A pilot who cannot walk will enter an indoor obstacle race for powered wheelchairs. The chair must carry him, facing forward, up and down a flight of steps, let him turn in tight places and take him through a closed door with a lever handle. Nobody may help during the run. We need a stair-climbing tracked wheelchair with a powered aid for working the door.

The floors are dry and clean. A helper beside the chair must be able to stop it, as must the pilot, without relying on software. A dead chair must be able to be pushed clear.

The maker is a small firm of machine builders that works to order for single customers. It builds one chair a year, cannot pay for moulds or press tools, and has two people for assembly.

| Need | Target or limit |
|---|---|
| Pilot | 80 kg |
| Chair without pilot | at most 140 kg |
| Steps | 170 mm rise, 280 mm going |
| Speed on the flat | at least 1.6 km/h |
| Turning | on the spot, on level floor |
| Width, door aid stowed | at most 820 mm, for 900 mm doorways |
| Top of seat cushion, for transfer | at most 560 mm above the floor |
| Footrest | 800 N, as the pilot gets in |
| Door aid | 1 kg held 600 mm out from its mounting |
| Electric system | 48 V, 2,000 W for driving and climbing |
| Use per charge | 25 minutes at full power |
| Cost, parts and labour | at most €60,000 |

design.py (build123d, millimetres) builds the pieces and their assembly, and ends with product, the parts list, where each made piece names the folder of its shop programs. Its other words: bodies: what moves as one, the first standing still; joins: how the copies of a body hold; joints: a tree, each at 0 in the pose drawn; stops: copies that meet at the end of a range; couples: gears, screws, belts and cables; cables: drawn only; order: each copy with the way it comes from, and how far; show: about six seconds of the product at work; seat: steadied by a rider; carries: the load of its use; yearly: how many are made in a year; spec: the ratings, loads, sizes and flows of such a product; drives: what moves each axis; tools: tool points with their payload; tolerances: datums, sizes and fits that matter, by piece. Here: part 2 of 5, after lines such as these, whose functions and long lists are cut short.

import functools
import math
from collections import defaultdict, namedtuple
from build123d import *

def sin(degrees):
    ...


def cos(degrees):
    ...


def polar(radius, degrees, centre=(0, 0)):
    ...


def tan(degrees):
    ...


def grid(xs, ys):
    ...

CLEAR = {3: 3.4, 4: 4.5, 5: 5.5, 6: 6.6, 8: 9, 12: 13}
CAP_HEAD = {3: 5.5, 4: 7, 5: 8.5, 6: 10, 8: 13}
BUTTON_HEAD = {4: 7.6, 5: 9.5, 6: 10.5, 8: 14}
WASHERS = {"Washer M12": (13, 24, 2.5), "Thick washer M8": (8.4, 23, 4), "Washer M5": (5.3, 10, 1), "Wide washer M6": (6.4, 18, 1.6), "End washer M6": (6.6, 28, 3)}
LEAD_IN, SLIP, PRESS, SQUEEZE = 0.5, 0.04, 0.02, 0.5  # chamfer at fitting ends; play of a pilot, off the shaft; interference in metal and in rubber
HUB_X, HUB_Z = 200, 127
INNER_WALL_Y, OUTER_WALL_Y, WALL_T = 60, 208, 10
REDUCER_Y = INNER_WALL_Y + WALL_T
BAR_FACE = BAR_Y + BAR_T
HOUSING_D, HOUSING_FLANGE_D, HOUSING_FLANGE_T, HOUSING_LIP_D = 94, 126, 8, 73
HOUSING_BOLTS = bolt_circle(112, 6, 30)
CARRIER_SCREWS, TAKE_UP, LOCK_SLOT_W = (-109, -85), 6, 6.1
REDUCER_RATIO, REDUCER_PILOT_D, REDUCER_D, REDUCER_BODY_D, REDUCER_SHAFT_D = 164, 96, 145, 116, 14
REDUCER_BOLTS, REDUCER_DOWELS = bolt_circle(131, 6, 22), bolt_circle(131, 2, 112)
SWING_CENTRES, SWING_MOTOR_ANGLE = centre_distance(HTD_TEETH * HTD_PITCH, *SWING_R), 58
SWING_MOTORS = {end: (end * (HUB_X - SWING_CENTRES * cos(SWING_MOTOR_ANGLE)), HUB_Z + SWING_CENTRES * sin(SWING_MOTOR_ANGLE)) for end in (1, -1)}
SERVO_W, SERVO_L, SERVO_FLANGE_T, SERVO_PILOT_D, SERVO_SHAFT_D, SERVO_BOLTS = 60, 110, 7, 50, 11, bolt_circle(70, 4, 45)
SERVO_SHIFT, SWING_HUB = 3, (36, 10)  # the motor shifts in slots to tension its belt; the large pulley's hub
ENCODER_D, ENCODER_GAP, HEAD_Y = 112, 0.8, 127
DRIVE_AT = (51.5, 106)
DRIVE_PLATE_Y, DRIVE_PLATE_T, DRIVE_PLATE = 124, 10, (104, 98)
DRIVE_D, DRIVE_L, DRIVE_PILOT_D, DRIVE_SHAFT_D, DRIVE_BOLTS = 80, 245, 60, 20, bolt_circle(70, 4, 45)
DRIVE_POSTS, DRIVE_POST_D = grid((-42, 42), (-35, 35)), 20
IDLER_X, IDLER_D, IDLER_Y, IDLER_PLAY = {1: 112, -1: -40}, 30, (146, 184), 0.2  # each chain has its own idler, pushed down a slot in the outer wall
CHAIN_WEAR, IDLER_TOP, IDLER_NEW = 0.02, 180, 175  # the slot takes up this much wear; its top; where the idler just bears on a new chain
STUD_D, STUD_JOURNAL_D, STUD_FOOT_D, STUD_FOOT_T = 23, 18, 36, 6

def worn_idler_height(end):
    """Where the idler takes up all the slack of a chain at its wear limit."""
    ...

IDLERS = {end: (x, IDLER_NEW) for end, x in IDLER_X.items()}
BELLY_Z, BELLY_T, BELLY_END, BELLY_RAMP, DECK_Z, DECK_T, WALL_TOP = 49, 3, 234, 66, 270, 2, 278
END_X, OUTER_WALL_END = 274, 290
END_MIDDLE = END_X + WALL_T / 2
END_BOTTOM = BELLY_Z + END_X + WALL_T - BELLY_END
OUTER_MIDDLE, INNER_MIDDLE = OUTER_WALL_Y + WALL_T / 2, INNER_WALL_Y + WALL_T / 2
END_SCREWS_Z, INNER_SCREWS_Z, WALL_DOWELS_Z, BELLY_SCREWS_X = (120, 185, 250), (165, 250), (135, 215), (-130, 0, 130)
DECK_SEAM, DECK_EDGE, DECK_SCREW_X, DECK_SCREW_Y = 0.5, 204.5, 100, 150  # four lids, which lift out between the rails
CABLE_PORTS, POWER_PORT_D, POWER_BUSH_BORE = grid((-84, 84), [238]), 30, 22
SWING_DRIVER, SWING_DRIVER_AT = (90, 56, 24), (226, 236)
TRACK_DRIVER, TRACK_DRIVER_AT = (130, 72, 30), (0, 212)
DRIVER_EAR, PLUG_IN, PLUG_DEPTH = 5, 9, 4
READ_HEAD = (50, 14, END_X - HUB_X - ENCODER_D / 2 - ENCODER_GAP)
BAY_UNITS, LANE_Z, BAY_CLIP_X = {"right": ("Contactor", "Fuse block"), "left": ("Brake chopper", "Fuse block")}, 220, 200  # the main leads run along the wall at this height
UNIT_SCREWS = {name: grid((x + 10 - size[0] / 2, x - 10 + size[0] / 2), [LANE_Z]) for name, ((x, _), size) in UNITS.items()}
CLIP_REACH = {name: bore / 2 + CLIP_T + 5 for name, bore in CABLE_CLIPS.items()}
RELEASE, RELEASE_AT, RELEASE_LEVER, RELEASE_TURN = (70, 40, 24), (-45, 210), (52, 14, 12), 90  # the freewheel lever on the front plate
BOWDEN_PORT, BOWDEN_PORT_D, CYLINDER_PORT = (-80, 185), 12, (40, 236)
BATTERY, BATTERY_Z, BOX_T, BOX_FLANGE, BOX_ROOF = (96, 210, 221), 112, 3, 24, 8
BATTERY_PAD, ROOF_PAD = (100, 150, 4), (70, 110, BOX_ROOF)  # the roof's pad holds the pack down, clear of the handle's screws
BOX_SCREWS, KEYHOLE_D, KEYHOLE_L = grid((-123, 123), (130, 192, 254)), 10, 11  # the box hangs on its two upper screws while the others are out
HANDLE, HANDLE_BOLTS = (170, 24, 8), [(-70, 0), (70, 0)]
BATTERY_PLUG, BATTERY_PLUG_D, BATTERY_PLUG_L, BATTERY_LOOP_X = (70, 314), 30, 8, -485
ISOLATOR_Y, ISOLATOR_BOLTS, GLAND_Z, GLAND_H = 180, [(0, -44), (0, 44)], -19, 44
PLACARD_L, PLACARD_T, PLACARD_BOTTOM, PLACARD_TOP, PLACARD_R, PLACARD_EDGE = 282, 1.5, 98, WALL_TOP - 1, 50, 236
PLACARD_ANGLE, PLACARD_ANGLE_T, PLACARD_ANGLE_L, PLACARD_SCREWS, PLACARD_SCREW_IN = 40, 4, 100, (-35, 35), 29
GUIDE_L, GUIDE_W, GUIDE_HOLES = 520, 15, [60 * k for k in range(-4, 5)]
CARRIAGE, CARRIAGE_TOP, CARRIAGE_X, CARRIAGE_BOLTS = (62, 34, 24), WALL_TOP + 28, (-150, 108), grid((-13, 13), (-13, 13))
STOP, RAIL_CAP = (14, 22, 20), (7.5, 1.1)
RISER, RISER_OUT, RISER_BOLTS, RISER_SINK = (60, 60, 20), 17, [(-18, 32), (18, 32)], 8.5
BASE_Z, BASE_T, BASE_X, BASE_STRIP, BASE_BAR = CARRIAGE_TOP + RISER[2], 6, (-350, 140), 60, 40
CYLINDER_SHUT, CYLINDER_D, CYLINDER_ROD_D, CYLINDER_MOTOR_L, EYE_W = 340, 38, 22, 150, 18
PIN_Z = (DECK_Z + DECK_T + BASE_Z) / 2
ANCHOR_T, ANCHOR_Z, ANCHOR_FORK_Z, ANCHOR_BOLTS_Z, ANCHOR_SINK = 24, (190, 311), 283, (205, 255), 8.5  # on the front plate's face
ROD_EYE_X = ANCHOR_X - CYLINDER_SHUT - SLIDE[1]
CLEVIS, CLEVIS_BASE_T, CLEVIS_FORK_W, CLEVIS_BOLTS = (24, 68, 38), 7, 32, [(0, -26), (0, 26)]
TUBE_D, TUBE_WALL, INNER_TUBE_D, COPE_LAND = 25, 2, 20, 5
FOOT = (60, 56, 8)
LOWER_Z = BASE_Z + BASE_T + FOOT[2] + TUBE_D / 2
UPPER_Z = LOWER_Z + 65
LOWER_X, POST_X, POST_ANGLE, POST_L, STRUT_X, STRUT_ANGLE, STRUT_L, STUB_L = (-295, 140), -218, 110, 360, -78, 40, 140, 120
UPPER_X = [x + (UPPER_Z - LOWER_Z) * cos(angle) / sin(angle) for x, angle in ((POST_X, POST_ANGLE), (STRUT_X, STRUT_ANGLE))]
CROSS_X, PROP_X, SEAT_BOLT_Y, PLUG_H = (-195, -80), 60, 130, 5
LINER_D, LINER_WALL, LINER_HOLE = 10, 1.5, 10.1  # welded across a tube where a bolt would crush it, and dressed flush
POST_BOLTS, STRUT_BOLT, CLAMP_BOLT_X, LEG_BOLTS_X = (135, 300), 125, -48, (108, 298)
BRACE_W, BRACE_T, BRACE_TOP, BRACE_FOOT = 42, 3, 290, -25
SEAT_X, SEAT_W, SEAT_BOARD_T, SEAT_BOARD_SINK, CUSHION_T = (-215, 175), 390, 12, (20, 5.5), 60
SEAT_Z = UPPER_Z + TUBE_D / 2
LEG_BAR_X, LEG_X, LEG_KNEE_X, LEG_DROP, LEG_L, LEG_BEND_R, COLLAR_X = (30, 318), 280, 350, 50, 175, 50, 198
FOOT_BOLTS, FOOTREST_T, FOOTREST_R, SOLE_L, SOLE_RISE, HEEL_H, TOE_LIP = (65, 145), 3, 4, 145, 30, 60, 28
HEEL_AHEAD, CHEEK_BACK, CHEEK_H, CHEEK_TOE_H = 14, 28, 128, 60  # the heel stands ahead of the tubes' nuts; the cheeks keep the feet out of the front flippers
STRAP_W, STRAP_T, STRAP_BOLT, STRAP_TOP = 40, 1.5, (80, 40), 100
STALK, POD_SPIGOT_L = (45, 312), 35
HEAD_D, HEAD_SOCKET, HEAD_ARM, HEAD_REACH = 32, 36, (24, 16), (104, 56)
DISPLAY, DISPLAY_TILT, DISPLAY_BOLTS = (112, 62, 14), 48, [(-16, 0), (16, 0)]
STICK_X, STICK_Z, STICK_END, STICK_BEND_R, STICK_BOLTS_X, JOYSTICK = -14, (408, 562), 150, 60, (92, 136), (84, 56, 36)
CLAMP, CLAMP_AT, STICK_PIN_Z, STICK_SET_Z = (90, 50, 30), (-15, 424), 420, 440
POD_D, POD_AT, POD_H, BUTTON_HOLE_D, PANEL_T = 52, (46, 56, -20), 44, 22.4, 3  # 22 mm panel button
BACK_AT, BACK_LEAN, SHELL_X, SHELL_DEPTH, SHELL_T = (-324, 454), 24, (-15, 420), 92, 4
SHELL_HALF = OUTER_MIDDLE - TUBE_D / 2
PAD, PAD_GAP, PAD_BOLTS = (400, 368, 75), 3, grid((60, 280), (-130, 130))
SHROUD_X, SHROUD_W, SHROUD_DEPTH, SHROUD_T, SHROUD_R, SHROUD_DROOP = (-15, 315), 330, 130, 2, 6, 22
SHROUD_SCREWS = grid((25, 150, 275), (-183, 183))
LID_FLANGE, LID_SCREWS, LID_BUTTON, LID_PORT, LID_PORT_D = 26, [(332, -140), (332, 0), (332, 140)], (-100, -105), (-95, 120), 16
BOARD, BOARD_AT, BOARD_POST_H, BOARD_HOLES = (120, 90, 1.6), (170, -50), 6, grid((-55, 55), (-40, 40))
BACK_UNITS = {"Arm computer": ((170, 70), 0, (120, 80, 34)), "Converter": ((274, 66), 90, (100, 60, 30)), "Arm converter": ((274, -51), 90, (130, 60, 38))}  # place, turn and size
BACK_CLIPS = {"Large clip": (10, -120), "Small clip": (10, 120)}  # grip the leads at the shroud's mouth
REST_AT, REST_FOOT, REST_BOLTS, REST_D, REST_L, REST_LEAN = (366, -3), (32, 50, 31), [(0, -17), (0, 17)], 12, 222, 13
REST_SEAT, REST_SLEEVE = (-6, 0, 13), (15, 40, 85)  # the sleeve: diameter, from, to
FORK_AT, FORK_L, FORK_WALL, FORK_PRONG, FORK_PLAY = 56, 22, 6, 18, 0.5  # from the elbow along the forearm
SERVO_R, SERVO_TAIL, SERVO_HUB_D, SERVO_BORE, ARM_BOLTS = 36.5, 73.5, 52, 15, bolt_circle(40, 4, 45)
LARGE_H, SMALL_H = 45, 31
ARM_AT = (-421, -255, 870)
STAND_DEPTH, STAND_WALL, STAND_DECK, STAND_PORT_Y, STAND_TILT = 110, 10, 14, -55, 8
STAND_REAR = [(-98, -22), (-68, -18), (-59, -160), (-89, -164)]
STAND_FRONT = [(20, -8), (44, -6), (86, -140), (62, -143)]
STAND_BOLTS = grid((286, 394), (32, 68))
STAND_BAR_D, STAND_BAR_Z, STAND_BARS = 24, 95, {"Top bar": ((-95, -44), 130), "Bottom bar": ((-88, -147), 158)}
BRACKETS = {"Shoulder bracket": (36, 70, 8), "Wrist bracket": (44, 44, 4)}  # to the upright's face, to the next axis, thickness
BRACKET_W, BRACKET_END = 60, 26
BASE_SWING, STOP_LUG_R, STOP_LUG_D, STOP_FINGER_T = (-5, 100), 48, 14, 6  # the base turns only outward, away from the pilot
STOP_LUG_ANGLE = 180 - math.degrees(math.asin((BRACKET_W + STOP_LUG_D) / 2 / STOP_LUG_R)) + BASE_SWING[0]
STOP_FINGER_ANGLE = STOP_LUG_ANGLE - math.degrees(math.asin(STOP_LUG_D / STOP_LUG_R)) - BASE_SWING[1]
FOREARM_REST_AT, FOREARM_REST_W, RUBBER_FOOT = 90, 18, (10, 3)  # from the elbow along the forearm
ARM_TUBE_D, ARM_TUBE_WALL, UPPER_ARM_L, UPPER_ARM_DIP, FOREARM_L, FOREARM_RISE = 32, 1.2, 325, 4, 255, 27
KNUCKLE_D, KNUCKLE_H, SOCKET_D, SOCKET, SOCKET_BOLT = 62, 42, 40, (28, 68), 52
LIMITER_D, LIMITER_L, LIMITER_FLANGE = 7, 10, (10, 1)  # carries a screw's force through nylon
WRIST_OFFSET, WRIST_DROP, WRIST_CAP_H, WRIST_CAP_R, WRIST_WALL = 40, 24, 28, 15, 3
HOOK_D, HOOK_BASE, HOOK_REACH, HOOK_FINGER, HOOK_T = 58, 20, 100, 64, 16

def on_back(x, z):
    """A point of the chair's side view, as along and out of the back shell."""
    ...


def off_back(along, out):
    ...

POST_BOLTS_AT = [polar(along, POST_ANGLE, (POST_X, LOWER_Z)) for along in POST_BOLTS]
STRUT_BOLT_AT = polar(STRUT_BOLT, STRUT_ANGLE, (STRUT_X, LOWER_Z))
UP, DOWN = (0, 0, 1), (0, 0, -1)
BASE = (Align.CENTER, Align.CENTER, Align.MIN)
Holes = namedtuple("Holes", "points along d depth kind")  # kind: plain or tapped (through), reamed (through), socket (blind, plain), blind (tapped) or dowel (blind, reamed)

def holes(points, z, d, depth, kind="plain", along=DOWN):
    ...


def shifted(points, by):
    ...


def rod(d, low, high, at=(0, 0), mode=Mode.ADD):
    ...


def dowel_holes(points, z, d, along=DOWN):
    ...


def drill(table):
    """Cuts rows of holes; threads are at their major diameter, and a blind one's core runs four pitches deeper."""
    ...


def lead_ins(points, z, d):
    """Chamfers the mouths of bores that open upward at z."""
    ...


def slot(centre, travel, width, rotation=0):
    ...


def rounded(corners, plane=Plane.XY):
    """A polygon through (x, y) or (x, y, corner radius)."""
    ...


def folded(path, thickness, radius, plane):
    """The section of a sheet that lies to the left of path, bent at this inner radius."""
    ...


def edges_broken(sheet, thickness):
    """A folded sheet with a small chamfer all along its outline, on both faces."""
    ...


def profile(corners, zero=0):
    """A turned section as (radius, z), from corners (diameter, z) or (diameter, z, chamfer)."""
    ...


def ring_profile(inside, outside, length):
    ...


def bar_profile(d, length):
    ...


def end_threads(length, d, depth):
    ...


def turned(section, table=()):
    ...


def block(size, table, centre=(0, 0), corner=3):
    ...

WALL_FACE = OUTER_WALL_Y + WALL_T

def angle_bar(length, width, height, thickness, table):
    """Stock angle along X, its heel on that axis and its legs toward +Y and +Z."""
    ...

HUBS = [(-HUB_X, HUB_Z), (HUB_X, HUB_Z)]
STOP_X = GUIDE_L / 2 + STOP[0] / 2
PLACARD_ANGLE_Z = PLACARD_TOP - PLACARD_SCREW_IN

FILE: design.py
def wall_outline(end, top):
    """The lower corners are cut back, to pass over the steps."""
    ramp = BELLY_Z + end - BELLY_END
    return [(-BELLY_END, BELLY_Z, 10), (BELLY_END, BELLY_Z, 10), (end, ramp), (end, top), (-end, top), (-end, ramp)]


def edge_threads(points, along, d, depth=13):
    return Holes([(x, y, WALL_T / 2) for x, y in points], along, d, depth, "blind")


def edge_dowels(points, along):
    return dowel_holes(points, WALL_T / 2, 5, along)


BAY_CLIP_SCREWS = grid((-BAY_CLIP_X, BAY_CLIP_X), [LANE_Z - CLIP_REACH["Large clip"]])
OUTER_WALL_HOLES = [
    holes([point for hub in HUBS for point in shifted(HOUSING_BOLTS, hub)], WALL_T, 6, WALL_T, "tapped"),
    holes(grid(PLACARD_SCREWS, [PLACARD_ANGLE_Z]), WALL_T, 5, WALL_T, "tapped"),
    holes(BAY_CLIP_SCREWS, WALL_T, 4, WALL_T, "tapped"),
    holes(UNIT_SCREWS["Contactor"] + UNIT_SCREWS["Fuse block"], WALL_T, CLEAR[4], WALL_T),
    holes(grid((-END_MIDDLE, END_MIDDLE), END_SCREWS_Z), WALL_T, CLEAR[5], WALL_T),
    holes(grid((-END_MIDDLE, END_MIDDLE), WALL_DOWELS_Z), WALL_T, 5, WALL_T, "reamed")]
IDLER_LOW = {end: math.floor(worn_idler_height(end)) for end in IDLERS}
IDLER_SLOTS = [((IDLER_X[end], (IDLER_TOP + low) / 2), IDLER_TOP - low, CLEAR[12], 90) for end, low in IDLER_LOW.items()]
OUTER_WALL_EDGE_HOLES = [
    edge_threads(grid(GUIDE_HOLES, [WALL_TOP]), (0, -1, 0), 4, 10),
    edge_threads(grid((-STOP_X, STOP_X), [WALL_TOP]), (0, -1, 0), 5),
    edge_threads(grid(BELLY_SCREWS_X, [BELLY_Z]), (0, 1, 0), 5)]


def make_outer_wall():
    with BuildPart() as part:
        extrude(rounded(wall_outline(OUTER_WALL_END, WALL_TOP)), WALL_T, UP)
        drill([holes(HUBS, WALL_T, HOUSING_D, WALL_T), *OUTER_WALL_HOLES, *OUTER_WALL_EDGE_HOLES])
        lead_ins(HUBS, WALL_T, HOUSING_D)
        for sizes in IDLER_SLOTS:
            extrude(slot(*sizes), WALL_T, UP, mode=Mode.SUBTRACT)
    return part.part


def ears(size, centre=(0, 0)):
    """The two fixing holes of a driver, computer or read head."""
    return shifted([(DRIVER_EAR - size[0] / 2, 0), (size[0] / 2 - DRIVER_EAR, 0)], centre)


SWING_DRIVERS = [(end * SWING_DRIVER_AT[0], SWING_DRIVER_AT[1]) for end in (1, -1)]
DRIVER_EARS = [*ears(TRACK_DRIVER, TRACK_DRIVER_AT), *[point for driver in SWING_DRIVERS for point in ears(SWING_DRIVER, driver)]]
INNER_WALL_WINDOWS = [(DRIVE_D + 2, [DRIVE_AT, (-DRIVE_AT[0], DRIVE_AT[1])]), (POWER_PORT_D, CABLE_PORTS), (SERVO_PILOT_D + SERVO_SHIFT, list(SWING_MOTORS.values()))]
INNER_WALL_SEATS = [(REDUCER_PILOT_D, HUBS)]
INNER_WALL_HOLES = [
    holes([point for hub in HUBS for point in shifted(REDUCER_BOLTS, hub)], WALL_T, 6, WALL_T, "tapped"),
    holes([point for hub in HUBS for point in shifted(REDUCER_DOWELS, hub)], WALL_T, 8 - PRESS, WALL_T, "reamed"),
    holes(shifted(DRIVE_POSTS, DRIVE_AT), WALL_T, CLEAR[8], WALL_T),
    holes([BOWDEN_PORT], WALL_T, BOWDEN_PORT_D, WALL_T),
    holes(DRIVER_EARS, WALL_T, 4, WALL_T, "tapped")]
MOTOR_SLOTS = [(at, SERVO_SHIFT, CLEAR[5], -end * SWING_MOTOR_ANGLE) for end, motor in SWING_MOTORS.items() for at in shifted(SERVO_BOLTS, motor)]
INNER_WALL_EDGE_HOLES = [
    edge_threads(grid(BELLY_SCREWS_X, [BELLY_Z]), (0, 1, 0), 5),
    edge_threads(grid((-DECK_SCREW_X, DECK_SCREW_X), [DECK_Z]), (0, -1, 0), 5, 10),
    *[edge_dowels(grid([end * END_X], WALL_DOWELS_Z), (-end, 0, 0)) for end in (1, -1)],
    *[edge_threads(grid([end * END_X], INNER_SCREWS_Z), (-end, 0, 0), 5) for end in (1, -1)]]


def make_inner_wall():
    with BuildPart() as part:
        extrude(rounded(wall_outline(END_X, DECK_Z)), WALL_T, UP)
        drill([holes(points, WALL_T, d, WALL_T) for d, points in INNER_WALL_WINDOWS + INNER_WALL_SEATS])
        for d, points in INNER_WALL_SEATS:
            lead_ins(points, WALL_T, d)
        for sizes in MOTOR_SLOTS:
            extrude(slot(*sizes), WALL_T, UP, mode=Mode.SUBTRACT)
        drill(INNER_WALL_HOLES + INNER_WALL_EDGE_HOLES)
    return part.part


END_PLATE_OUTLINE = [(-OUTER_WALL_Y, END_BOTTOM), (OUTER_WALL_Y, END_BOTTOM), (OUTER_WALL_Y, DECK_Z), (-OUTER_WALL_Y, DECK_Z)]
HEADS = grid((-HEAD_Y, HEAD_Y), [HUB_Z])
HEAD_EARS, INNER_DOWELS = [(x, y + along) for x, y in HEADS for along, _ in ears(READ_HEAD)], grid((-INNER_MIDDLE, INNER_MIDDLE), WALL_DOWELS_Z)
END_PLATE_HOLES = [
    holes(HEAD_EARS, WALL_T, 4, WALL_T, "tapped"),
    holes(grid((-INNER_MIDDLE, INNER_MIDDLE), INNER_SCREWS_Z), WALL_T, CLEAR[5], WALL_T),
    holes(INNER_DOWELS, WALL_T, 5, WALL_T, "reamed")]
END_PLATE_EDGE_HOLES = [
    edge_threads(grid((-DECK_SCREW_Y, DECK_SCREW_Y), [DECK_Z]), (0, -1, 0), 5, 10),
    *[edge_dowels(grid([side * OUTER_WALL_Y], WALL_DOWELS_Z), (-side, 0, 0)) for side in (1, -1)],
    *[edge_threads(grid([side * OUTER_WALL_Y], END_SCREWS_Z), (-side, 0, 0), 5) for side in (1, -1)]]
RELEASE_SCREWS = [(RELEASE_AT[0], RELEASE_AT[1] + along) for along, _ in ears(RELEASE)]
FRONT_PLATE_HOLES = [
    *END_PLATE_HOLES,
    holes(grid([0], ANCHOR_BOLTS_Z), WALL_T, 8, WALL_T, "tapped"),
    holes(RELEASE_SCREWS, WALL_T, 4, WALL_T, "tapped"),
    holes([RELEASE_AT], WALL_T, BOWDEN_PORT_D, WALL_T),
    holes([CYLINDER_PORT], WALL_T, SERVO_BORE, WALL_T)]
ISOLATOR_ON_PLATE, REAR_PORTS = (ISOLATOR_Y, LANE_Z), grid((ISOLATOR_Y, -ISOLATOR_Y), [LANE_Z])
REAR_PLATE_HOLES = [
    *END_PLATE_HOLES,
    holes(BOX_SCREWS, WALL_T, 5, WALL_T, "tapped"),
    holes(shifted(ISOLATOR_BOLTS, ISOLATOR_ON_PLATE), WALL_T, 4, WALL_T, "tapped"),
    holes(REAR_PORTS, WALL_T, POWER_PORT_D, WALL_T)]


def make_front_plate():
    with BuildPart() as part:
        extrude(rounded(END_PLATE_OUTLINE), WALL_T, UP)
        drill(FRONT_PLATE_HOLES + END_PLATE_EDGE_HOLES)
    return part.part


def make_rear_plate():
    with BuildPart() as part:
        extrude(rounded(END_PLATE_OUTLINE), WALL_T, UP)
        drill(REAR_PLATE_HOLES + END_PLATE_EDGE_HOLES)
    return part.part


BELLY_SCREWS = grid(BELLY_SCREWS_X, (-OUTER_MIDDLE, -INNER_MIDDLE, INNER_MIDDLE, OUTER_MIDDLE))
BELLY_W = 2 * WALL_FACE + 8


def belly_pan_sheet():
    """Comes off alone, for the chains and the swing belts"""
    knee = BELLY_END + BELLY_T * sin(22.5) / cos(22.5)
    lip = polar(BELLY_RAMP, 45, (knee, 0))
    with BuildPart() as part:
        extrude(folded([(-lip[0], lip[1]), (-knee, 0), (knee, 0), lip], BELLY_T, 4, Plane.XZ), BELLY_W / 2, both=True)
        drill([holes(BELLY_SCREWS, BELLY_T, CLEAR[5], BELLY_T)])
    return part.part


def make_belly_pan():
    return edges_broken(belly_pan_sheet(), BELLY_T)


DECK_SCREWS = [(END_MIDDLE, DECK_SCREW_Y), (DECK_SCREW_X, INNER_MIDDLE)]


def make_deck():
    """One of four lids, which carry nothing; with the seat at the far end it lifts off the drivers and fuses"""
    with BuildPart() as part:
        with BuildSketch():
            with Locations((DECK_SEAM, DECK_SEAM)):
                RectangleRounded(END_X + WALL_T - 2 * DECK_SEAM, DECK_EDGE - DECK_SEAM, 4, align=Align.MIN)
            with Locations(*DECK_SCREWS):
                Circle(CLEAR[5] / 2, mode=Mode.SUBTRACT)
        extrude(amount=DECK_T)
    return part.part


DRIVE_PLATE_HOLES = [holes(DRIVE_BOLTS, DRIVE_PLATE_T, CLEAR[6], DRIVE_PLATE_T), holes(DRIVE_POSTS, DRIVE_PLATE_T, CLEAR[8], DRIVE_PLATE_T)]


def make_drive_plate():
    return block((*DRIVE_PLATE, DRIVE_PLATE_T), [holes([(0, 0)], DRIVE_PLATE_T, DRIVE_PILOT_D, DRIVE_PLATE_T), *DRIVE_PLATE_HOLES], corner=10)


DRIVE_POST, DRIVE_POST_HOLES = bar_profile(DRIVE_POST_D, DRIVE_PLATE_Y - REDUCER_Y), end_threads(DRIVE_PLATE_Y - REDUCER_Y, 8, 18)


def make_drive_post():
    return turned(DRIVE_POST, DRIVE_POST_HOLES)


STUD_SHOULDER, STUD_L = (OUTER_WALL_Y - y for y in (IDLER_Y[1] + IDLER_PLAY, IDLER_Y[0] - IDLER_PLAY))
STUD = profile([
    (0, 0), (STUD_FOOT_D, 0, LEAD_IN), (STUD_FOOT_D, STUD_FOOT_T, LEAD_IN), (STUD_D, STUD_FOOT_T, 3), (STUD_D, STUD_SHOULDER, LEAD_IN), (STUD_JOURNAL_D, STUD_SHOULDER),
    (STUD_JOURNAL_D, STUD_L, LEAD_IN), (0, STUD_L)])
STUD_HOLES = [holes([(0, 0)], STUD_L, 6, 16, "blind"), holes([(0, 0)], 0, 12, 16, "blind", UP)]
IDLER = ring_profile(STUD_JOURNAL_D + IDLER_PLAY, IDLER_D, IDLER_Y[1] - IDLER_Y[0])


def make_idler_stud():
    """Its foot is clamped to the outer wall by a bolt through the slot"""
    return turned(STUD, STUD_HOLES)


def make_chain_idler():
    return turned(IDLER)


BOX_DEPTH, BOX_HALF_W, BOX_HALF_H = BATTERY_PAD[2] + BATTERY[0] + BOX_T, BATTERY[1] / 2 + BOX_T + 1, (BATTERY[2] + BOX_ROOF) / 2 + BOX_T
BATTERY_X, BATTERY_MIDDLE, BOX_Z = -END_X - WALL_T - BATTERY_PAD[2] - BATTERY[0] / 2, BATTERY_Z + BATTERY[2] / 2, BATTERY_Z - BOX_T + BOX_HALF_H


def make_battery_box():
    """Its back lies on z = 0, with X across the chair and Y up."""
    relief, rim, fixings = 3 * BOX_T, BOX_DEPTH - BOX_T, shifted(BOX_SCREWS, (0, -BOX_Z))
    hat = [(-BOX_HALF_W - BOX_FLANGE, rim), (-BOX_HALF_W, rim), (-BOX_HALF_W, 0), (BOX_HALF_W, 0), (BOX_HALF_W, rim), (BOX_HALF_W + BOX_FLANGE, rim)]
    channel = [(-BOX_HALF_H, rim - 1), (-BOX_HALF_H, 0), (BOX_HALF_H, 0), (BOX_HALF_H, rim - 1)]
    with BuildPart() as part:
        extrude(folded(hat, BOX_T, BOX_T, Plane.XZ), BOX_HALF_H - relief, both=True)
        extrude(folded(channel, BOX_T, BOX_T, Plane.YZ), BOX_HALF_W - relief, both=True)
        drill([holes(fixings, BOX_DEPTH, CLEAR[5], BOX_T), holes([(-BATTERY_PLUG[0], BATTERY_PLUG[1] - BOX_Z)], BOX_T, BATTERY_PLUG_D + 2, BOX_T)])
        drill([Holes([(x, BOX_HALF_H, BOX_DEPTH / 2) for x, _ in HANDLE_BOLTS], (0, -1, 0), CLEAR[5], BOX_T, "plain")])
        with BuildSketch(Plane.XY.offset(rim)), Locations(*fixings[2::3]):
            with Locations((0, -KEYHOLE_L / 2)):
                SlotCenterToCenter(KEYHOLE_L, CLEAR[5], 90)
            with Locations((0, -KEYHOLE_L)):
                Circle(KEYHOLE_D / 2)
        extrude(amount=BOX_T, mode=Mode.SUBTRACT)
    return part.part


PLACARD_ANGLE_HOLES = [
    holes(grid(PLACARD_SCREWS, [PLACARD_SCREW_IN]), PLACARD_ANGLE_T, CLEAR[5], PLACARD_ANGLE_T),
    Holes([(x, 0, PLACARD_SCREW_IN) for x in PLACARD_SCREWS], (0, 1, 0), 4, PLACARD_ANGLE_T, "tapped")]


def make_placard_angle():
    return angle_bar(PLACARD_ANGLE_L, PLACARD_ANGLE, PLACARD_ANGLE, PLACARD_ANGLE_T, PLACARD_ANGLE_HOLES)


def make_placard():
    """Its face lies on z = 0, with Y up from its lower edge."""
    top, reach = PLACARD_TOP + PLACARD_T - PLACARD_BOTTOM, BAR_FACE + PLACARD_T - PLACARD_EDGE
    with BuildPart() as part:
        extrude(folded([(0, 0), (top, 0), (top, reach)], PLACARD_T, PLACARD_R, Plane.YZ), PLACARD_L / 2, both=True)
        drill([Holes([(x, top, BAR_FACE + PLACARD_T - WALL_FACE - PLACARD_SCREW_IN) for x in PLACARD_SCREWS], (0, -1, 0), CLEAR[4], PLACARD_T, "plain")])
    return part.part


# ================= Seat slide =================
STOP_HOLES = [holes([(0, 0)], STOP[2], CLEAR[5], STOP[2])]


def make_rail_stop():
    return block(STOP, STOP_HOLES, corner=2)


RISER_HOLES = [holes(CARRIAGE_BOLTS, RISER[2], CLEAR[4], RISER[2]), holes(RISER_BOLTS, RISER[2], 6, RISER[2], "tapped")]
RISER_COUNTERBORES = [holes(CARRIAGE_BOLTS, RISER[2], CAP_HEAD[4] + 0.5, RISER_SINK, "socket")]
RISER_CENTRE = (0, RISER[1] / 2 - RISER_OUT - 1)


def make_riser():
    """Y points to the chair's middle."""
    return block(RISER, RISER_HOLES + RISER_COUNTERBORES, RISER_CENTRE)


BASE_BOLTS = [(x + dx, side * (OUTER_MIDDLE - dy)) for x in CARRIAGE_X for side in (1, -1) for dx, dy in RISER_BOLTS]


def make_seat_base():
    half = OUTER_MIDDLE + RISER_OUT
    with BuildPart() as part:
        with BuildSketch() as sketch:
            with Locations(*[(sum(BASE_X) / 2, side * (half - BASE_STRIP / 2)) for side in (1, -1)]):
                Rectangle(BASE_X[1] - BASE_X[0], BASE_STRIP)
            with Locations((ROD_EYE_X, 0), (CARRIAGE_X[1] - BASE_BAR, 0)):
                Rectangle(BASE_BAR, 2 * (half - BASE_STRIP))
            fillet(sketch.vertices(), 10)
            for d, points in ((CLEAR[6], BASE_BOLTS), (CLEAR[5], shifted(CLEVIS_BOLTS, (ROD_EYE_X, 0)))):
                with Locations(*points):
                    Circle(d / 2, mode=Mode.SUBTRACT)
        extrude(amount=BASE_T)
    return part.part


CLEVIS_PIN_H, CLEVIS_SLOT_W = BASE_Z - PIN_Z, EYE_W + 0.4
CLEVIS_HOLES = [holes(CLEVIS_BOLTS, CLEVIS_BASE_T, CLEAR[5], CLEVIS_BASE_T)]
CLEVIS_PIN = [Holes([(0, CLEVIS_FORK_W / 2, CLEVIS_PIN_H)], (0, -1, 0), 8.2, CLEVIS_FORK_W, "plain")]


def make_clevis():
    with BuildPart() as part:
        Box(*CLEVIS[:2], CLEVIS_BASE_T, align=BASE)
        Box(CLEVIS[0], CLEVIS_FORK_W, CLEVIS[2], align=BASE)
        with Locations((0, 0, CLEVIS_BASE_T)):
            Box(CLEVIS[0], CLEVIS_SLOT_W, CLEVIS[2], align=BASE, mode=Mode.SUBTRACT)
        drill(CLEVIS_HOLES + CLEVIS_PIN)
    return part.part


ANCHOR_H = ANCHOR_Z[1] - ANCHOR_Z[0]
ANCHOR_BOLTS = [(z - ANCHOR_Z[0], 0) for z in ANCHOR_BOLTS_Z]
ANCHOR_HOLES = [holes(ANCHOR_BOLTS, ANCHOR_T, CLEAR[8], ANCHOR_T), holes(ANCHOR_BOLTS, ANCHOR_T, CAP_HEAD[8] + 1, ANCHOR_SINK, "socket")]
ANCHOR_PIN = [Holes([(PIN_Z - ANCHOR_Z[0], CLEVIS_FORK_W / 2, ANCHOR_T / 2)], (0, -1, 0), 8.2, CLEVIS_FORK_W, "plain")]


def anchor_outline():
    half, gap, floor = CLEVIS_FORK_W / 2, CLEVIS_SLOT_W / 2, ANCHOR_FORK_Z - ANCHOR_Z[0]
    return rounded([(0, -half, 3), (ANCHOR_H, -half), (ANCHOR_H, -gap), (floor, -gap, 6.5), (floor, gap, 6.5), (ANCHOR_H, gap), (ANCHOR_H, half), (0, half, 3)])


def make_cylinder_anchor():
    """Lies flat on the front plate with X up, and forks round the cylinder's eye"""
    with BuildPart() as part:
        extrude(anchor_outline(), ANCHOR_T, UP)
        drill(ANCHOR_HOLES + ANCHOR_PIN)
    return part.part


# ================= Seat frame =================
# A tube runs along X from 0, and is a solid bar if it has no wall. start and end: the angle, in its XY plane, of the tube that it is notched to fit there.
Tube = namedtuple("Tube", "d wall length start end bolts hole")
TUBES = {
    "Lower rail": Tube(TUBE_D, TUBE_WALL, LOWER_X[1] - LOWER_X[0], None, None, [LEG_BOLTS_X[0] - LOWER_X[0]], CLEAR[6]),
    "Back post": Tube(TUBE_D, TUBE_WALL, POST_L, 180 - POST_ANGLE, None, POST_BOLTS, LINER_HOLE),
    "Front strut": Tube(TUBE_D, TUBE_WALL, STRUT_L, 180 - STRUT_ANGLE, None, [STRUT_BOLT], CLEAR[6]),
    "Upper rail": Tube(TUBE_D, TUBE_WALL, UPPER_X[1] - UPPER_X[0], POST_ANGLE, STRUT_ANGLE, [CLAMP_BOLT_X - UPPER_X[0]], LINER_HOLE),
    "Rear stub": Tube(TUBE_D, TUBE_WALL, STUB_L, POST_ANGLE, None, [], None),
    "Cross tube": Tube(TUBE_D, TUBE_WALL, 2 * OUTER_MIDDLE, 90, 90, [OUTER_MIDDLE - SEAT_BOLT_Y, OUTER_MIDDLE + SEAT_BOLT_Y], LINER_HOLE),
    "Seat post": Tube(TUBE_D, TUBE_WALL, SEAT_Z - PLUG_H - LOWER_Z, 90, None, [], None),
    "Frame liner": Tube(LINER_D, LINER_WALL, TUBE_D, None, None, [], None),
    "Post liner": Tube(LINER_D, LINER_WALL, INNER_TUBE_D, None, None, [], None),
    "Leg bar": Tube(INNER_TUBE_D, None, LEG_BAR_X[1] - LEG_BAR_X[0], None, None, [x - LEG_BAR_X[0] for x in LEG_BOLTS_X], CLEAR[6]),
    "Stalk": Tube(INNER_TUBE_D, None, STALK[1] - STALK[0], None, None, [STRUT_BOLT - STALK[0], STALK[1] - STALK[0] - HEAD_SOCKET / 2], CLEAR[6]),
    **{name: Tube(ARM_TUBE_D, ARM_TUBE_WALL, length - 2 * SOCKET[0], None, None, [SOCKET_BOLT - SOCKET[0], length - SOCKET[0] - SOCKET_BOLT], CLEAR[5])
       for name, length in (("Upper arm", UPPER_ARM_L), ("Forearm", FOREARM_L))}}


def tube_holes(tube):
    return [holes([(x, 0) for x in tube.bolts], tube.d / 2, tube.hole, tube.d)] if tube.bolts else []


def notched_tube(tube):
    with BuildPart() as part:
        with BuildSketch(Plane.YZ.offset(-tube.d if tube.start else 0)):
            Circle(tube.d / 2)
            if tube.wall:
                Circle(tube.d / 2 - tube.wall, mode=Mode.SUBTRACT)
        extrude(amount=tube.length + tube.d * (bool(tube.start) + bool(tube.end)))
        for x, angle, way in ((0, tube.start, 1), (tube.length, tube.end, -1)):
            if angle:
                split(bisect_by=Plane((x + way * COPE_LAND / sin(angle), 0, 0), z_dir=(way * sin(angle), -way * cos(angle), 0)))
                with Locations(Plane((x, 0, 0), x_dir=UP, z_dir=(cos(angle), sin(angle), 0))):
                    Cylinder(TUBE_D / 2, 6 * TUBE_D, mode=Mode.SUBTRACT)
        drill(tube_holes(tube))
    return part.part


def make_lower_rail():
    return notched_tube(TUBES["Lower rail"])


def make_back_post():
    return notched_tube(TUBES["Back post"])


def make_front_strut():
    return notched_tube(TUBES["Front strut"])


def make_upper_rail():
    return notched_tube(TUBES["Upper rail"])


def make_rear_stub():
    return notched_tube(TUBES["Rear stub"])


def make_cross_tube():
    return notched_tube(TUBES["Cross tube"])


def make_seat_post():  # under the seat's front
    return notched_tube(TUBES["Seat post"])


def make_frame_liner():
    return notched_tube(TUBES["Frame liner"])


def make_post_liner():
    return notched_tube(TUBES["Post liner"])


def make_leg_bar():
    return notched_tube(TUBES["Leg bar"])


def make_stalk():
    return notched_tube(TUBES["Stalk"])


FOOT_HOLES = [holes(RISER_BOLTS, FOOT[2], CLEAR[6], FOOT[2])]


def make_frame_foot():
    return block(FOOT, FOOT_HOLES, (0, FOOT[1] / 2 - TUBE_D / 2))


def make_side_brace():
    """From the front of the back post down to the top of the upper rail; its origin is the corner between them."""
    top = polar(BRACE_TOP - (SEAT_Z - LOWER_Z) / sin(POST_ANGLE), POST_ANGLE)
    foot = (BRACE_FOOT - BRACE_CORNER[0], 0)
    slope = math.degrees(math.atan2(top[1], foot[0] - top[0]))
    with BuildPart() as part:
        with BuildSketch():
            Polygon(foot, top, polar(-BRACE_W / sin(180 - POST_ANGLE - slope), POST_ANGLE, top), (foot[0] - BRACE_W / sin(slope), 0), align=None)
        extrude(amount=BRACE_T, dir=UP)
    return part.part


BRACE_CORNER = (POST_X + ((SEAT_Z - LOWER_Z) * cos(POST_ANGLE) + TUBE_D / 2) / sin(POST_ANGLE), SEAT_Z)
SEAT_BOLTS, SEAT_MIDDLE = grid(CROSS_X, (-SEAT_BOLT_Y, SEAT_BOLT_Y)), sum(SEAT_X) / 2
SEAT_BOARD_HOLES = [holes(SEAT_BOLTS, SEAT_BOARD_T, CLEAR[6], SEAT_BOARD_T), holes(SEAT_BOLTS, SEAT_BOARD_T, *SEAT_BOARD_SINK, "socket")]


def make_seat_board():
    return block((SEAT_X[1] - SEAT_X[0], SEAT_W, SEAT_BOARD_T), SEAT_BOARD_HOLES, (SEAT_MIDDLE, 0), 35)


def bent_tube(d, corners, radius, table):
    with BuildPart() as part:
        with BuildLine() as path:
            FilletPolyline(*corners, radius=radius)
        with BuildSketch(Plane(corners[0], z_dir=Vector(corners[1]) - Vector(corners[0]))):
            Circle(d / 2)
            Circle(d / 2 - TUBE_WALL, mode=Mode.SUBTRACT)
        sweep(path=path.wire())
        drill(table)
    return part.part


LEG_PATH = [(LEG_X - LEG_KNEE_X, 0), (0, 0), polar(LEG_L, -LEG_DROP)]
LEG_HOLES = [
    holes([(LEG_BOLTS_X[1] - LEG_KNEE_X, 0)], TUBE_D / 2, CLEAR[6], TUBE_D),
    holes([polar(along, -LEG_DROP) for along in FOOT_BOLTS], TUBE_D / 2, LINER_HOLE, TUBE_D)]


def make_leg_tube():
    return bent_tube(TUBE_D, LEG_PATH, LEG_BEND_R, LEG_HOLES)


FOOTREST_HALF, HEEL_ANGLE = OUTER_MIDDLE - TUBE_D / 2, 180 - LEG_DROP - SOLE_RISE

FOOTREST_BOLTS = [polar(LEG_L - along, HEEL_ANGLE, (-HEEL_AHEAD, 0)) for along in FOOT_BOLTS]


def footrest_sheet():
    """A tray between the leg tubes; its sole lies on z = 0, with X forward from the heel. Heel wall and toe lip carry the sole across"""
    bend, relief = FOOTREST_R + FOOTREST_T, FOOTREST_R + 2 * FOOTREST_T + 2
    start, end = relief, SOLE_L - relief - FOOTREST_R
    rear, crown = (-CHEEK_BACK, relief), (CHEEK_H / tan(HEEL_ANGLE) - CHEEK_BACK, CHEEK_H)
    cheek = [(start, bend), (end, bend), (end, CHEEK_TOE_H, 20), (start, CHEEK_H, 30), (*crown, 12), (*rear, 8), (start, relief)]
    with BuildPart() as part:
        extrude(folded([polar(HEEL_H, HEEL_ANGLE), (0, 0), (SOLE_L, 0), polar(TOE_LIP, -90 - SOLE_RISE, (SOLE_L, 0))], FOOTREST_T, FOOTREST_R, Plane.XZ), FOOTREST_HALF - relief, both=True)
        tray = folded([(-FOOTREST_HALF, relief), (-FOOTREST_HALF, 0), (FOOTREST_HALF, 0), (FOOTREST_HALF, relief)], FOOTREST_T, FOOTREST_R, Plane.YZ.offset(start))
        extrude(tray, end - start, (1, 0, 0))
        for side in (1, -1):
            extrude(rounded(cheek, Plane.XZ.offset(side * FOOTREST_HALF)), FOOTREST_T, (0, side, 0))
            row = lambda points, d: Holes([(x, -side * FOOTREST_HALF, z) for x, z in points], (0, side, 0), d, FOOTREST_T, "plain")
            drill([row(FOOTREST_BOLTS, CLEAR[6]), row([STRAP_BOLT], CLEAR[5])])
    return part.part


def make_footrest():
    return edges_broken(footrest_sheet(), FOOTREST_T)


STICK_PATH = [(0, 0), (0, STICK_Z[1] - STICK_Z[0]), (STICK_END - STICK_X, STICK_Z[1] - STICK_Z[0])]
STICK_HOLES = [
    Holes([(x - STICK_X, STICK_PATH[1][1] + INNER_TUBE_D / 2, 0) for x in STICK_BOLTS_X], (0, -1, 0), LINER_HOLE, INNER_TUBE_D, "plain"),
    holes([(0, STICK_PIN_Z - STICK_Z[0])], INNER_TUBE_D / 2, LOCK_SLOT_W, INNER_TUBE_D)]


def make_joystick_post():
    return bent_tube(INNER_TUBE_D, STICK_PATH, STICK_BEND_R, STICK_HOLES)


CLAMP_BOLTS = [(CLAMP_BOLT_X, UPPER_Z), STRUT_BOLT_AT]
CLAMP_TOP, CLAMP_SOCKET_Z, CLAMP_SCREWS = CLAMP_AT[1] + CLAMP[1] / 2, 13, grid([STICK_X], (STICK_PIN_Z, STICK_SET_Z))
CLAMP_HOLES = [
    holes(shifted(CLAMP_BOLTS, (-CLAMP_AT[0], -CLAMP_AT[1])), CLAMP[2], 6, CLAMP[2], "tapped"),
    holes(shifted(CLAMP_SCREWS, (-CLAMP_AT[0], -CLAMP_AT[1])), CLAMP[2], 6, CLAMP[2] - CLAMP_SOCKET_Z, "tapped")]
CLAMP_SOCKET = [Holes([(STICK_X - CLAMP_AT[0], CLAMP[1] / 2, CLAMP_SOCKET_Z)], (0, -1, 0), INNER_TUBE_D + 0.1, CLAMP_TOP - STICK_Z[0], "socket")]


def make_post_clamp():
    return block(CLAMP, CLAMP_HOLES + CLAMP_SOCKET, corner=14)


DISPLAY_SEAT = Plane((*HEAD_REACH, 0), x_dir=(*polar(1, DISPLAY_TILT), 0), z_dir=(*polar(1, DISPLAY_TILT + 90), 0))
DOWN_STRUT = Plane((0, 0, 0), x_dir=UP, z_dir=(*polar(-1, STRUT_ANGLE), 0))


def make_stalk_head():
    """Caps the stalk and carries the display; X is forward and Y up, from the stalk's end."""
    width, thickness = HEAD_ARM
    back = polar(-thickness, DISPLAY_TILT + 90, HEAD_REACH)
    elbow = polar(-(back[1] + thickness / 2) / sin(DISPLAY_TILT), DISPLAY_TILT, back)
    with BuildPart() as part:
        with Locations(DOWN_STRUT.offset(-10)):
            Cylinder(HEAD_D / 2, HEAD_SOCKET + 10, align=BASE)
        fillet(part.edges().filter_by(GeomType.CIRCLE).sort_by(Axis.X)[-1], 8)
        extrude(folded([(0, elbow[1]), elbow, polar(26, DISPLAY_TILT, back)], thickness, 6, Plane.XY), width / 2, both=True)
        with Locations(DOWN_STRUT):
            Cylinder(INNER_TUBE_D / 2 + 0.15, HEAD_SOCKET, align=BASE, mode=Mode.SUBTRACT)
        rod(CLEAR[6], -HEAD_D, HEAD_D, polar(-HEAD_SOCKET / 2, STRUT_ANGLE), Mode.SUBTRACT)
        with Locations(DISPLAY_SEAT), Locations(*DISPLAY_BOLTS):
            Hole(CLEAR[4] / 2, thickness)
    return part.part


POD_TOP = Plane(POD_AT, x_dir=(1, 0, 0), z_dir=(0, 1, 0))


def make_stop_pod():
    with BuildPart() as part:
        with Locations(DOWN_STRUT):
            Cylinder(TUBE_D / 2 - TUBE_WALL - 0.2, POD_SPIGOT_L, align=BASE)
        with Locations(DOWN_STRUT.offset(-42)):
            Cylinder(TUBE_D / 2, 42, align=BASE)
        with Locations(POD_TOP.offset(-POD_H)):
            Cylinder(POD_D / 2, POD_H, align=BASE)
            Cylinder(BUTTON_HOLE_D / 2, POD_H, align=BASE, mode=Mode.SUBTRACT)
        with Locations(POD_TOP.offset(-POD_H - TUBE_D)):
            Cylinder(POD_D / 2 - 4, POD_H + TUBE_D - PANEL_T, align=BASE, mode=Mode.SUBTRACT)
        rod(CLEAR[6], -TUBE_D, TUBE_D, polar(STRUT_BOLT - STRUT_L, STRUT_ANGLE), Mode.SUBTRACT)
    return part.part


# ================= Back =================
SHELL_POST_BOLTS = [on_back(*point) for point in POST_BOLTS_AT]
CLIP_SCREWS = [(x, y - CLIP_REACH[name]) for name, (x, y) in BACK_CLIPS.items()]
BACK_EARS = [polar(along, turn, at) for at, turn, size in BACK_UNITS.values() for along, _ in ears(size)]
SHELL_THREADS = [
    holes(SHROUD_SCREWS + LID_SCREWS + CLIP_SCREWS + BACK_EARS, SHELL_T, 4, SHELL_T, "tapped"),
    holes(shifted(BOARD_HOLES, BOARD_AT), SHELL_T, 3, SHELL_T, "tapped")]


def back_shell_sheet():
    section = folded([(-SHELL_HALF, SHELL_DEPTH), (-SHELL_HALF, 0), (SHELL_HALF, 0), (SHELL_HALF, SHELL_DEPTH)], SHELL_T, 5, Plane.YZ.offset(SHELL_X[0]))
    wing = lambda side, points: Holes([(x, side * SHELL_HALF, z) for x, z in points], (0, -side, 0), CLEAR[6], SHELL_T, "plain")
    with BuildPart() as part:
        extrude(section, SHELL_X[1] - SHELL_X[0], (1, 0, 0))
        fillet(part.edges().filter_by(Axis.Y).group_by(Axis.Z)[-1], 15)
        drill([holes(PAD_BOLTS + shifted(REST_BOLTS, REST_AT), SHELL_T, CLEAR[5], SHELL_T), wing(1, SHELL_POST_BOLTS + STAND_BOLTS), wing(-1, SHELL_POST_BOLTS), *SHELL_THREADS])
    return part.part


def make_back_shell():
    return edges_broken(back_shell_sheet(), SHELL_T)


SHROUD_HALF = SHROUD_SCREWS[1][1] + 8


def make_rear_shroud():
    half, rim, hem, bend = SHROUD_W / 2, SHROUD_DEPTH - SHROUD_T, SHROUD_X[0] - SHROUD_DROOP, SHROUD_R + 2 * SHROUD_T
    path = [(-SHROUD_HALF, rim), (-half, rim), (-half, 0), (half, 0), (half, rim), (SHROUD_HALF, rim)]
    with BuildPart() as part:
        extrude(folded(path, SHROUD_T, SHROUD_R, Plane.YZ.offset(hem)), SHROUD_X[1] - hem, (1, 0, 0))
        slant = [(hem, bend), (SHROUD_X[0], SHROUD_DEPTH - bend), (SHROUD_X[0], SHROUD_DEPTH), (hem, SHROUD_DEPTH)]
        extrude(rounded(slant, Plane.XZ), SHROUD_HALF, both=True, mode=Mode.SUBTRACT)
        drill([holes(SHROUD_SCREWS, SHROUD_DEPTH, CLEAR[4], SHROUD_T)])
    return part.part


def make_shroud_lid():
    """Its underside lies on z = 0; X runs back from the shell."""
    with BuildPart() as part:
        extrude(folded([(0, LID_FLANGE), (0, 0), (SHROUD_DEPTH + 3, 0)], PANEL_T, PANEL_T, Plane.XZ), SHROUD_W / 2 + 3, both=True)
        drill([holes([(-LID_BUTTON[1], LID_BUTTON[0])], PANEL_T, BUTTON_HOLE_D, PANEL_T), holes([(-LID_PORT[0], LID_PORT[1])], PANEL_T, LID_PORT_D, PANEL_T)])
        drill([Holes([(0, y, x - SHROUD_X[1]) for x, y in LID_SCREWS], (1, 0, 0), CLEAR[4], PANEL_T, "plain")])
    return part.part


def make_control_board():
    return block(BOARD, [holes(BOARD_HOLES, BOARD[2], 3.2, BOARD[2])])


REST_WAY = (cos(REST_LEAN), 0, sin(REST_LEAN))
REST_HOLES = [holes(REST_BOLTS, 0, 5, 13, "blind", UP)]
REST_SOCKET = [Holes([tuple(Vector(REST_SEAT) + Vector(REST_WAY) * 27)], tuple(-Vector(REST_WAY)), REST_D + 0.1, 27, "socket")]


def make_rest_foot():
    return block(REST_FOOT, REST_HOLES + REST_SOCKET)


def make_rest_rod():
    with BuildPart() as part:
        rod(REST_D, 0, REST_L)
    return part.part


FOREARM_OFFSET = KNUCKLE_H + LARGE_H
FOREARM_WAY = Vector(0, -cos(FOREARM_RISE), sin(FOREARM_RISE))
FOLDED_ELBOW = Vector(ARM_AT) + Vector(
    -BRACKETS["Shoulder bracket"][0] - LARGE_H - KNUCKLE_H / 2 - FOREARM_OFFSET, UPPER_ARM_L * cos(UPPER_ARM_DIP), LARGE_H + BRACKETS["Shoulder bracket"][1] - UPPER_ARM_L * sin(UPPER_ARM_DIP))
CRADLE = Location(Plane(FOLDED_ELBOW + FOREARM_WAY * FORK_AT, x_dir=(1, 0, 0), z_dir=FOREARM_WAY))
REST_END = polar(REST_L, 90 + BACK_LEAN + REST_LEAN, off_back(REST_AT[0] + REST_SEAT[0], -REST_SEAT[2]))
REST_TOP = Location(Plane((REST_END[0], -REST_AT[1], REST_END[1]), z_dir=(sin(BACK_LEAN + REST_LEAN), 0, -cos(BACK_LEAN + REST_LEAN))))


def make_rest_fork():
    """Cradles the folded arm at the forearm's knuckle, on a stair too, when the power is off: the servos have no brakes. Z runs along the forearm and Y up."""
    inside, socket = SOCKET_D / 2 + FORK_PLAY, CRADLE.inverse() * REST_TOP
    outside = inside + FORK_WALL
    with BuildPart() as part:
        extrude(rounded([(-outside, FORK_PRONG, 1), (-outside, -outside - 8, outside - 4), (outside, -outside - 8, outside - 4), (outside, FORK_PRONG, 1)]), FORK_L / 2, both=True)
        with Locations(socket):
            Sphere(REST_D - 1)
            Cylinder(REST_D - 1, 2 * REST_D, align=BASE)
            Cylinder(REST_D / 2 + 0.1, 2 * REST_D, align=BASE, mode=Mode.SUBTRACT)
        with BuildSketch():
            with Locations((0, FORK_PLAY)):
                Circle(inside)
            Polygon((-inside, FORK_PLAY), (inside, FORK_PLAY), (inside, FORK_PRONG - 10), (outside - 2, FORK_PRONG), (2 - outside, FORK_PRONG), (-inside, FORK_PRONG - 10), align=None)
        extrude(amount=FORK_L, both=True, mode=Mode.SUBTRACT)
        drill([Holes([(0, 0, SOCKET_BOLT - FORK_AT)], (0, -1, 0), BUTTON_HEAD[5] + 1.5, inside + 3.5, "socket")])  # room for the knuckle's bolt
        split(bisect_by=Plane((0, 0, -FORK_L / 2), z_dir=(0, -sin(FOREARM_RISE), cos(FOREARM_RISE))))  # and for the elbow to rise past the prongs
    return part.part


# ================= Arm =================
STAND_J1 = (0, -ARM_AT[1] - SHELL_HALF)
STAND_BOLTS_AT = shifted([off_back(*point) for point in STAND_BOLTS], (-ARM_AT[0], -ARM_AT[2]))
STAND_BAR_SEATS = {name: Plane((*start, STAND_BAR_Z), x_dir=UP, z_dir=(*polar(1, STAND_TILT), 0)) for name, (start, _) in STAND_BARS.items()}
STAND_BAR_FLOOR = 6


def make_arm_stand():
    """Two cheeks, a rim that bolts to the back shell and a deck for the arm; X forward, Y up from the deck, Z outward."""
    with BuildPart() as part:
        for cheek in (STAND_REAR, STAND_FRONT):
            extrude(rounded([(*corner, 4) for corner in cheek]), STAND_DEPTH, UP)
        with BuildSketch():
            Polygon((-85, -24), (30, -12), (72, -139), (-76, -160), align=None)
            Polygon((-64, -56), (28, -46), (52, -120), (-60, -128), align=None, mode=Mode.SUBTRACT)
        extrude(amount=STAND_WALL, dir=UP)
        extrude(rounded([(-78, 0, 3), (40, 0, 3), (38, -STAND_DECK), (-62, -STAND_DECK), (-62, -26), (-82, -26)]), STAND_DEPTH - 14, UP)
        drill([holes(STAND_BOLTS_AT, STAND_WALL, CLEAR[6], STAND_WALL)])
        with Locations(Plane((0, 0, STAND_J1[1]), x_dir=(1, 0, 0), z_dir=(0, -1, 0))):
            servo_foot(STAND_DECK)
            rod(SERVO_BORE, 0, STAND_DECK, mode=Mode.SUBTRACT)
        x, y = polar(STOP_LUG_R, STOP_LUG_ANGLE)
        with Locations(Plane((x, 0, STAND_J1[1] - y), x_dir=(1, 0, 0), z_dir=(0, 1, 0))):  # the stop lug stands behind the servo
            Cylinder(STOP_LUG_D / 2, LARGE_H + BRACKETS["Shoulder bracket"][2] + STOP_FINGER_T, align=BASE)
            with Locations((0, (STAND_J1[1] - y - 2) / 2)):
                Box(36, STAND_J1[1] - y + 2, LARGE_H - 1, align=BASE)
        drill([Holes([(-STAND_DEPTH, STAND_PORT_Y, STAND_J1[1])], (1, 0, 0), SERVO_BORE, STAND_DEPTH, "plain")])
        for name, (_, length) in STAND_BARS.items():
            with Locations(STAND_BAR_SEATS[name].offset(-10)):
                Cylinder(STAND_BAR_D / 2 + 0.15, length + 10, align=BASE, mode=Mode.SUBTRACT)
            with Locations(STAND_BAR_SEATS[name].offset(length)):
                Cylinder(CLEAR[6] / 2, STAND_BAR_FLOOR, align=BASE, mode=Mode.SUBTRACT)
            with Locations(STAND_BAR_SEATS[name].offset(length + STAND_BAR_FLOOR)):
                Cylinder(WASHERS["Wide washer M6"][1] / 2 + 0.5, 30, align=BASE, mode=Mode.SUBTRACT)
    return part.part


def stand_bar(name):
    length = STAND_BARS[name][1]
    return bar_profile(STAND_BAR_D, length), end_threads(length, 6, 13)[:1]


def make_top_bar():
    return turned(*stand_bar("Top bar"))


def make_bottom_bar():
    return turned(*stand_bar("Bottom bar"))


def bracket_holes(name):
    face, axis, thickness = BRACKETS[name]
    return [holes(shifted(ARM_BOLTS, (0, face)), thickness, CLEAR[5], thickness), holes([(0, face)], thickness, SERVO_BORE, thickness),
            Holes([(x, 0, z) for x, z in shifted(ARM_BOLTS, (0, axis))], (0, 1, 0), CLEAR[5], thickness, "plain"), Holes([(0, 0, axis)], (0, 1, 0), SERVO_BORE, thickness, "plain")]


def bracket(name):
    face, axis, thickness = BRACKETS[name]
    return angle_bar(BRACKET_W, face + BRACKET_END, axis + BRACKET_END, thickness, bracket_holes(name))


def make_shoulder_bracket():
    return bracket("Shoulder bracket")


STOP_FINGER_HOLES = [holes(ARM_BOLTS, STOP_FINGER_T, CLEAR[5], STOP_FINGER_T)]


def make_stop_finger():
    """Screwed on the shoulder bracket's foot, it meets the stand's lug at one end of the base's swing; the bracket's edge meets it at the other"""
    with BuildPart() as part:
        with BuildSketch():
            Circle(SERVO_HUB_D / 2)
            SlotArc(Edge.make_line((0, 0), polar(STOP_LUG_R, STOP_FINGER_ANGLE)), STOP_LUG_D)
            Circle(SERVO_BORE / 2, mode=Mode.SUBTRACT)
        extrude(amount=STOP_FINGER_T)
        drill(STOP_FINGER_HOLES)
    return part.part


def make_wrist_bracket():
    return bracket("Wrist bracket")


def servo_foot(height):
    """Counterbored holes for the limiters of a servo's four screws, in a piece that stands on z = 0."""
    for at in ARM_BOLTS:
        rod(LIMITER_D + 0.3, 0, height, at, Mode.SUBTRACT)
        rod(LIMITER_FLANGE[0] + 0.6, LIMITER_L - LIMITER_FLANGE[1], height, at, Mode.SUBTRACT)


def tube_socket(mouth):
    """The bore for an arm tube and its cross bolt; mouth has Z along the tube and X along the bolt."""
    with Locations(mouth.offset(SOCKET[0])):
        Cylinder(ARM_TUBE_D / 2 + 0.15, SOCKET[1], align=BASE, mode=Mode.SUBTRACT)
    with Locations(mouth.offset(SOCKET_BOLT)):
        Cylinder(CLEAR[5] / 2, 2 * SOCKET_D, rotation=(0, 90, 0), mode=Mode.SUBTRACT)


def make_upper_arm():
    return notched_tube(TUBES["Upper arm"])


def make_forearm():
    return notched_tube(TUBES["Forearm"])


ELBOW_FOLD, PAD_BELOW = FOREARM_RISE - UPPER_ARM_DIP, ARM_TUBE_D / 2 + RUBBER_FOOT[1]
PAD_BACK, PAD_UP = polar(-PAD_BELOW, 90 + ELBOW_FOLD, polar(FOREARM_REST_AT, ELBOW_FOLD))
PAD_SEAT = Plane((FOREARM_OFFSET, PAD_UP, 0), x_dir=(1, 0, 0), z_dir=(0, cos(ELBOW_FOLD), sin(ELBOW_FOLD)))


def make_forearm_rest():
    """Bonded on the upper arm, whose tube runs along Z; the folded forearm lies on its rubber pad"""
    end = FOREARM_OFFSET + RUBBER_FOOT[0]
    with BuildPart() as part:
        with BuildSketch():
            Circle(SOCKET_D / 2)
            Polygon((0, -10), (end, PAD_UP - 14), (end, PAD_UP + 4), (end - 2 * RUBBER_FOOT[0], PAD_UP + 4), (0, 14), align=None)
            Circle(ARM_TUBE_D / 2 + 0.15, mode=Mode.SUBTRACT)
        extrude(amount=FOREARM_REST_W / 2, both=True)
        with Locations(PAD_SEAT):
            Box(SOCKET_D, SOCKET_D, SOCKET_D, align=BASE, mode=Mode.SUBTRACT)
    return part.part


KNUCKLE_TUBE = Plane((0, 0, KNUCKLE_H / 2), x_dir=(0, 1, 0), z_dir=(1, 0, 0))


def make_tube_knuckle():
    with BuildPart() as part:
        rod(KNUCKLE_D, 0, KNUCKLE_H)
        fillet(part.edges().group_by(Axis.Z)[-1], 10)
        with Locations(KNUCKLE_TUBE):
            Cylinder(SOCKET_D / 2, SOCKET[1], align=BASE)
        tube_socket(KNUCKLE_TUBE)
        servo_foot(KNUCKLE_H + 1)
        rod(SERVO_BORE, 0, KNUCKLE_H, mode=Mode.SUBTRACT)
    return part.part


WRIST_TUBE = Plane((-WRIST_OFFSET, 0, WRIST_DROP), x_dir=(0, sin(FOREARM_RISE), cos(FOREARM_RISE)), z_dir=(0, cos(FOREARM_RISE), -sin(FOREARM_RISE)))


def make_wrist_cap():
    with BuildPart() as part:
        rod(2 * SERVO_R, 0, WRIST_CAP_H)
        fillet(part.edges().group_by(Axis.Z)[-1], WRIST_CAP_R)
        inside, roof = SERVO_R - WRIST_WALL, WRIST_CAP_H - WRIST_WALL
        revolve(rounded([(0, 0), (inside, 0), (inside, roof, WRIST_CAP_R - WRIST_WALL), (0, roof)], Plane.XZ), Axis.Z, mode=Mode.SUBTRACT)
        for at in ARM_BOLTS:
            rod(LIMITER_FLANGE[0] + 5, 0, roof + 0.5, at)
        with Locations(WRIST_TUBE):
            Cylinder(SOCKET_D / 2, SOCKET[1], align=BASE)
            Sphere(SOCKET_D / 2 - 0.5, rotation=(0, 90, 0))
        rod(2 * SERVO_R + 1, -SMALL_H, 0, mode=Mode.SUBTRACT)
        tube_socket(WRIST_TUBE)
        servo_foot(WRIST_CAP_H + 1)
        rod(SERVO_BORE, 0, WRIST_CAP_H, mode=Mode.SUBTRACT)
    return part.part


def make_door_hook():
    """Pulls the door's lever down, and the door after it."""
    half = HOOK_T / 2
    with BuildPart() as part:
        rod(HOOK_D, 0, HOOK_BASE)
        fillet(part.edges().group_by(Axis.Z)[-1], 3)
        finger = [(-half, HOOK_BASE), (half, HOOK_BASE), (half, HOOK_REACH - HOOK_T, 5), (HOOK_FINGER, HOOK_REACH - HOOK_T, 5), (HOOK_FINGER, HOOK_REACH, 5), (-half, HOOK_REACH, 8)]
        extrude(rounded(finger, Plane.XZ), half, both=True)
        servo_foot(HOOK_BASE)
    return part.part
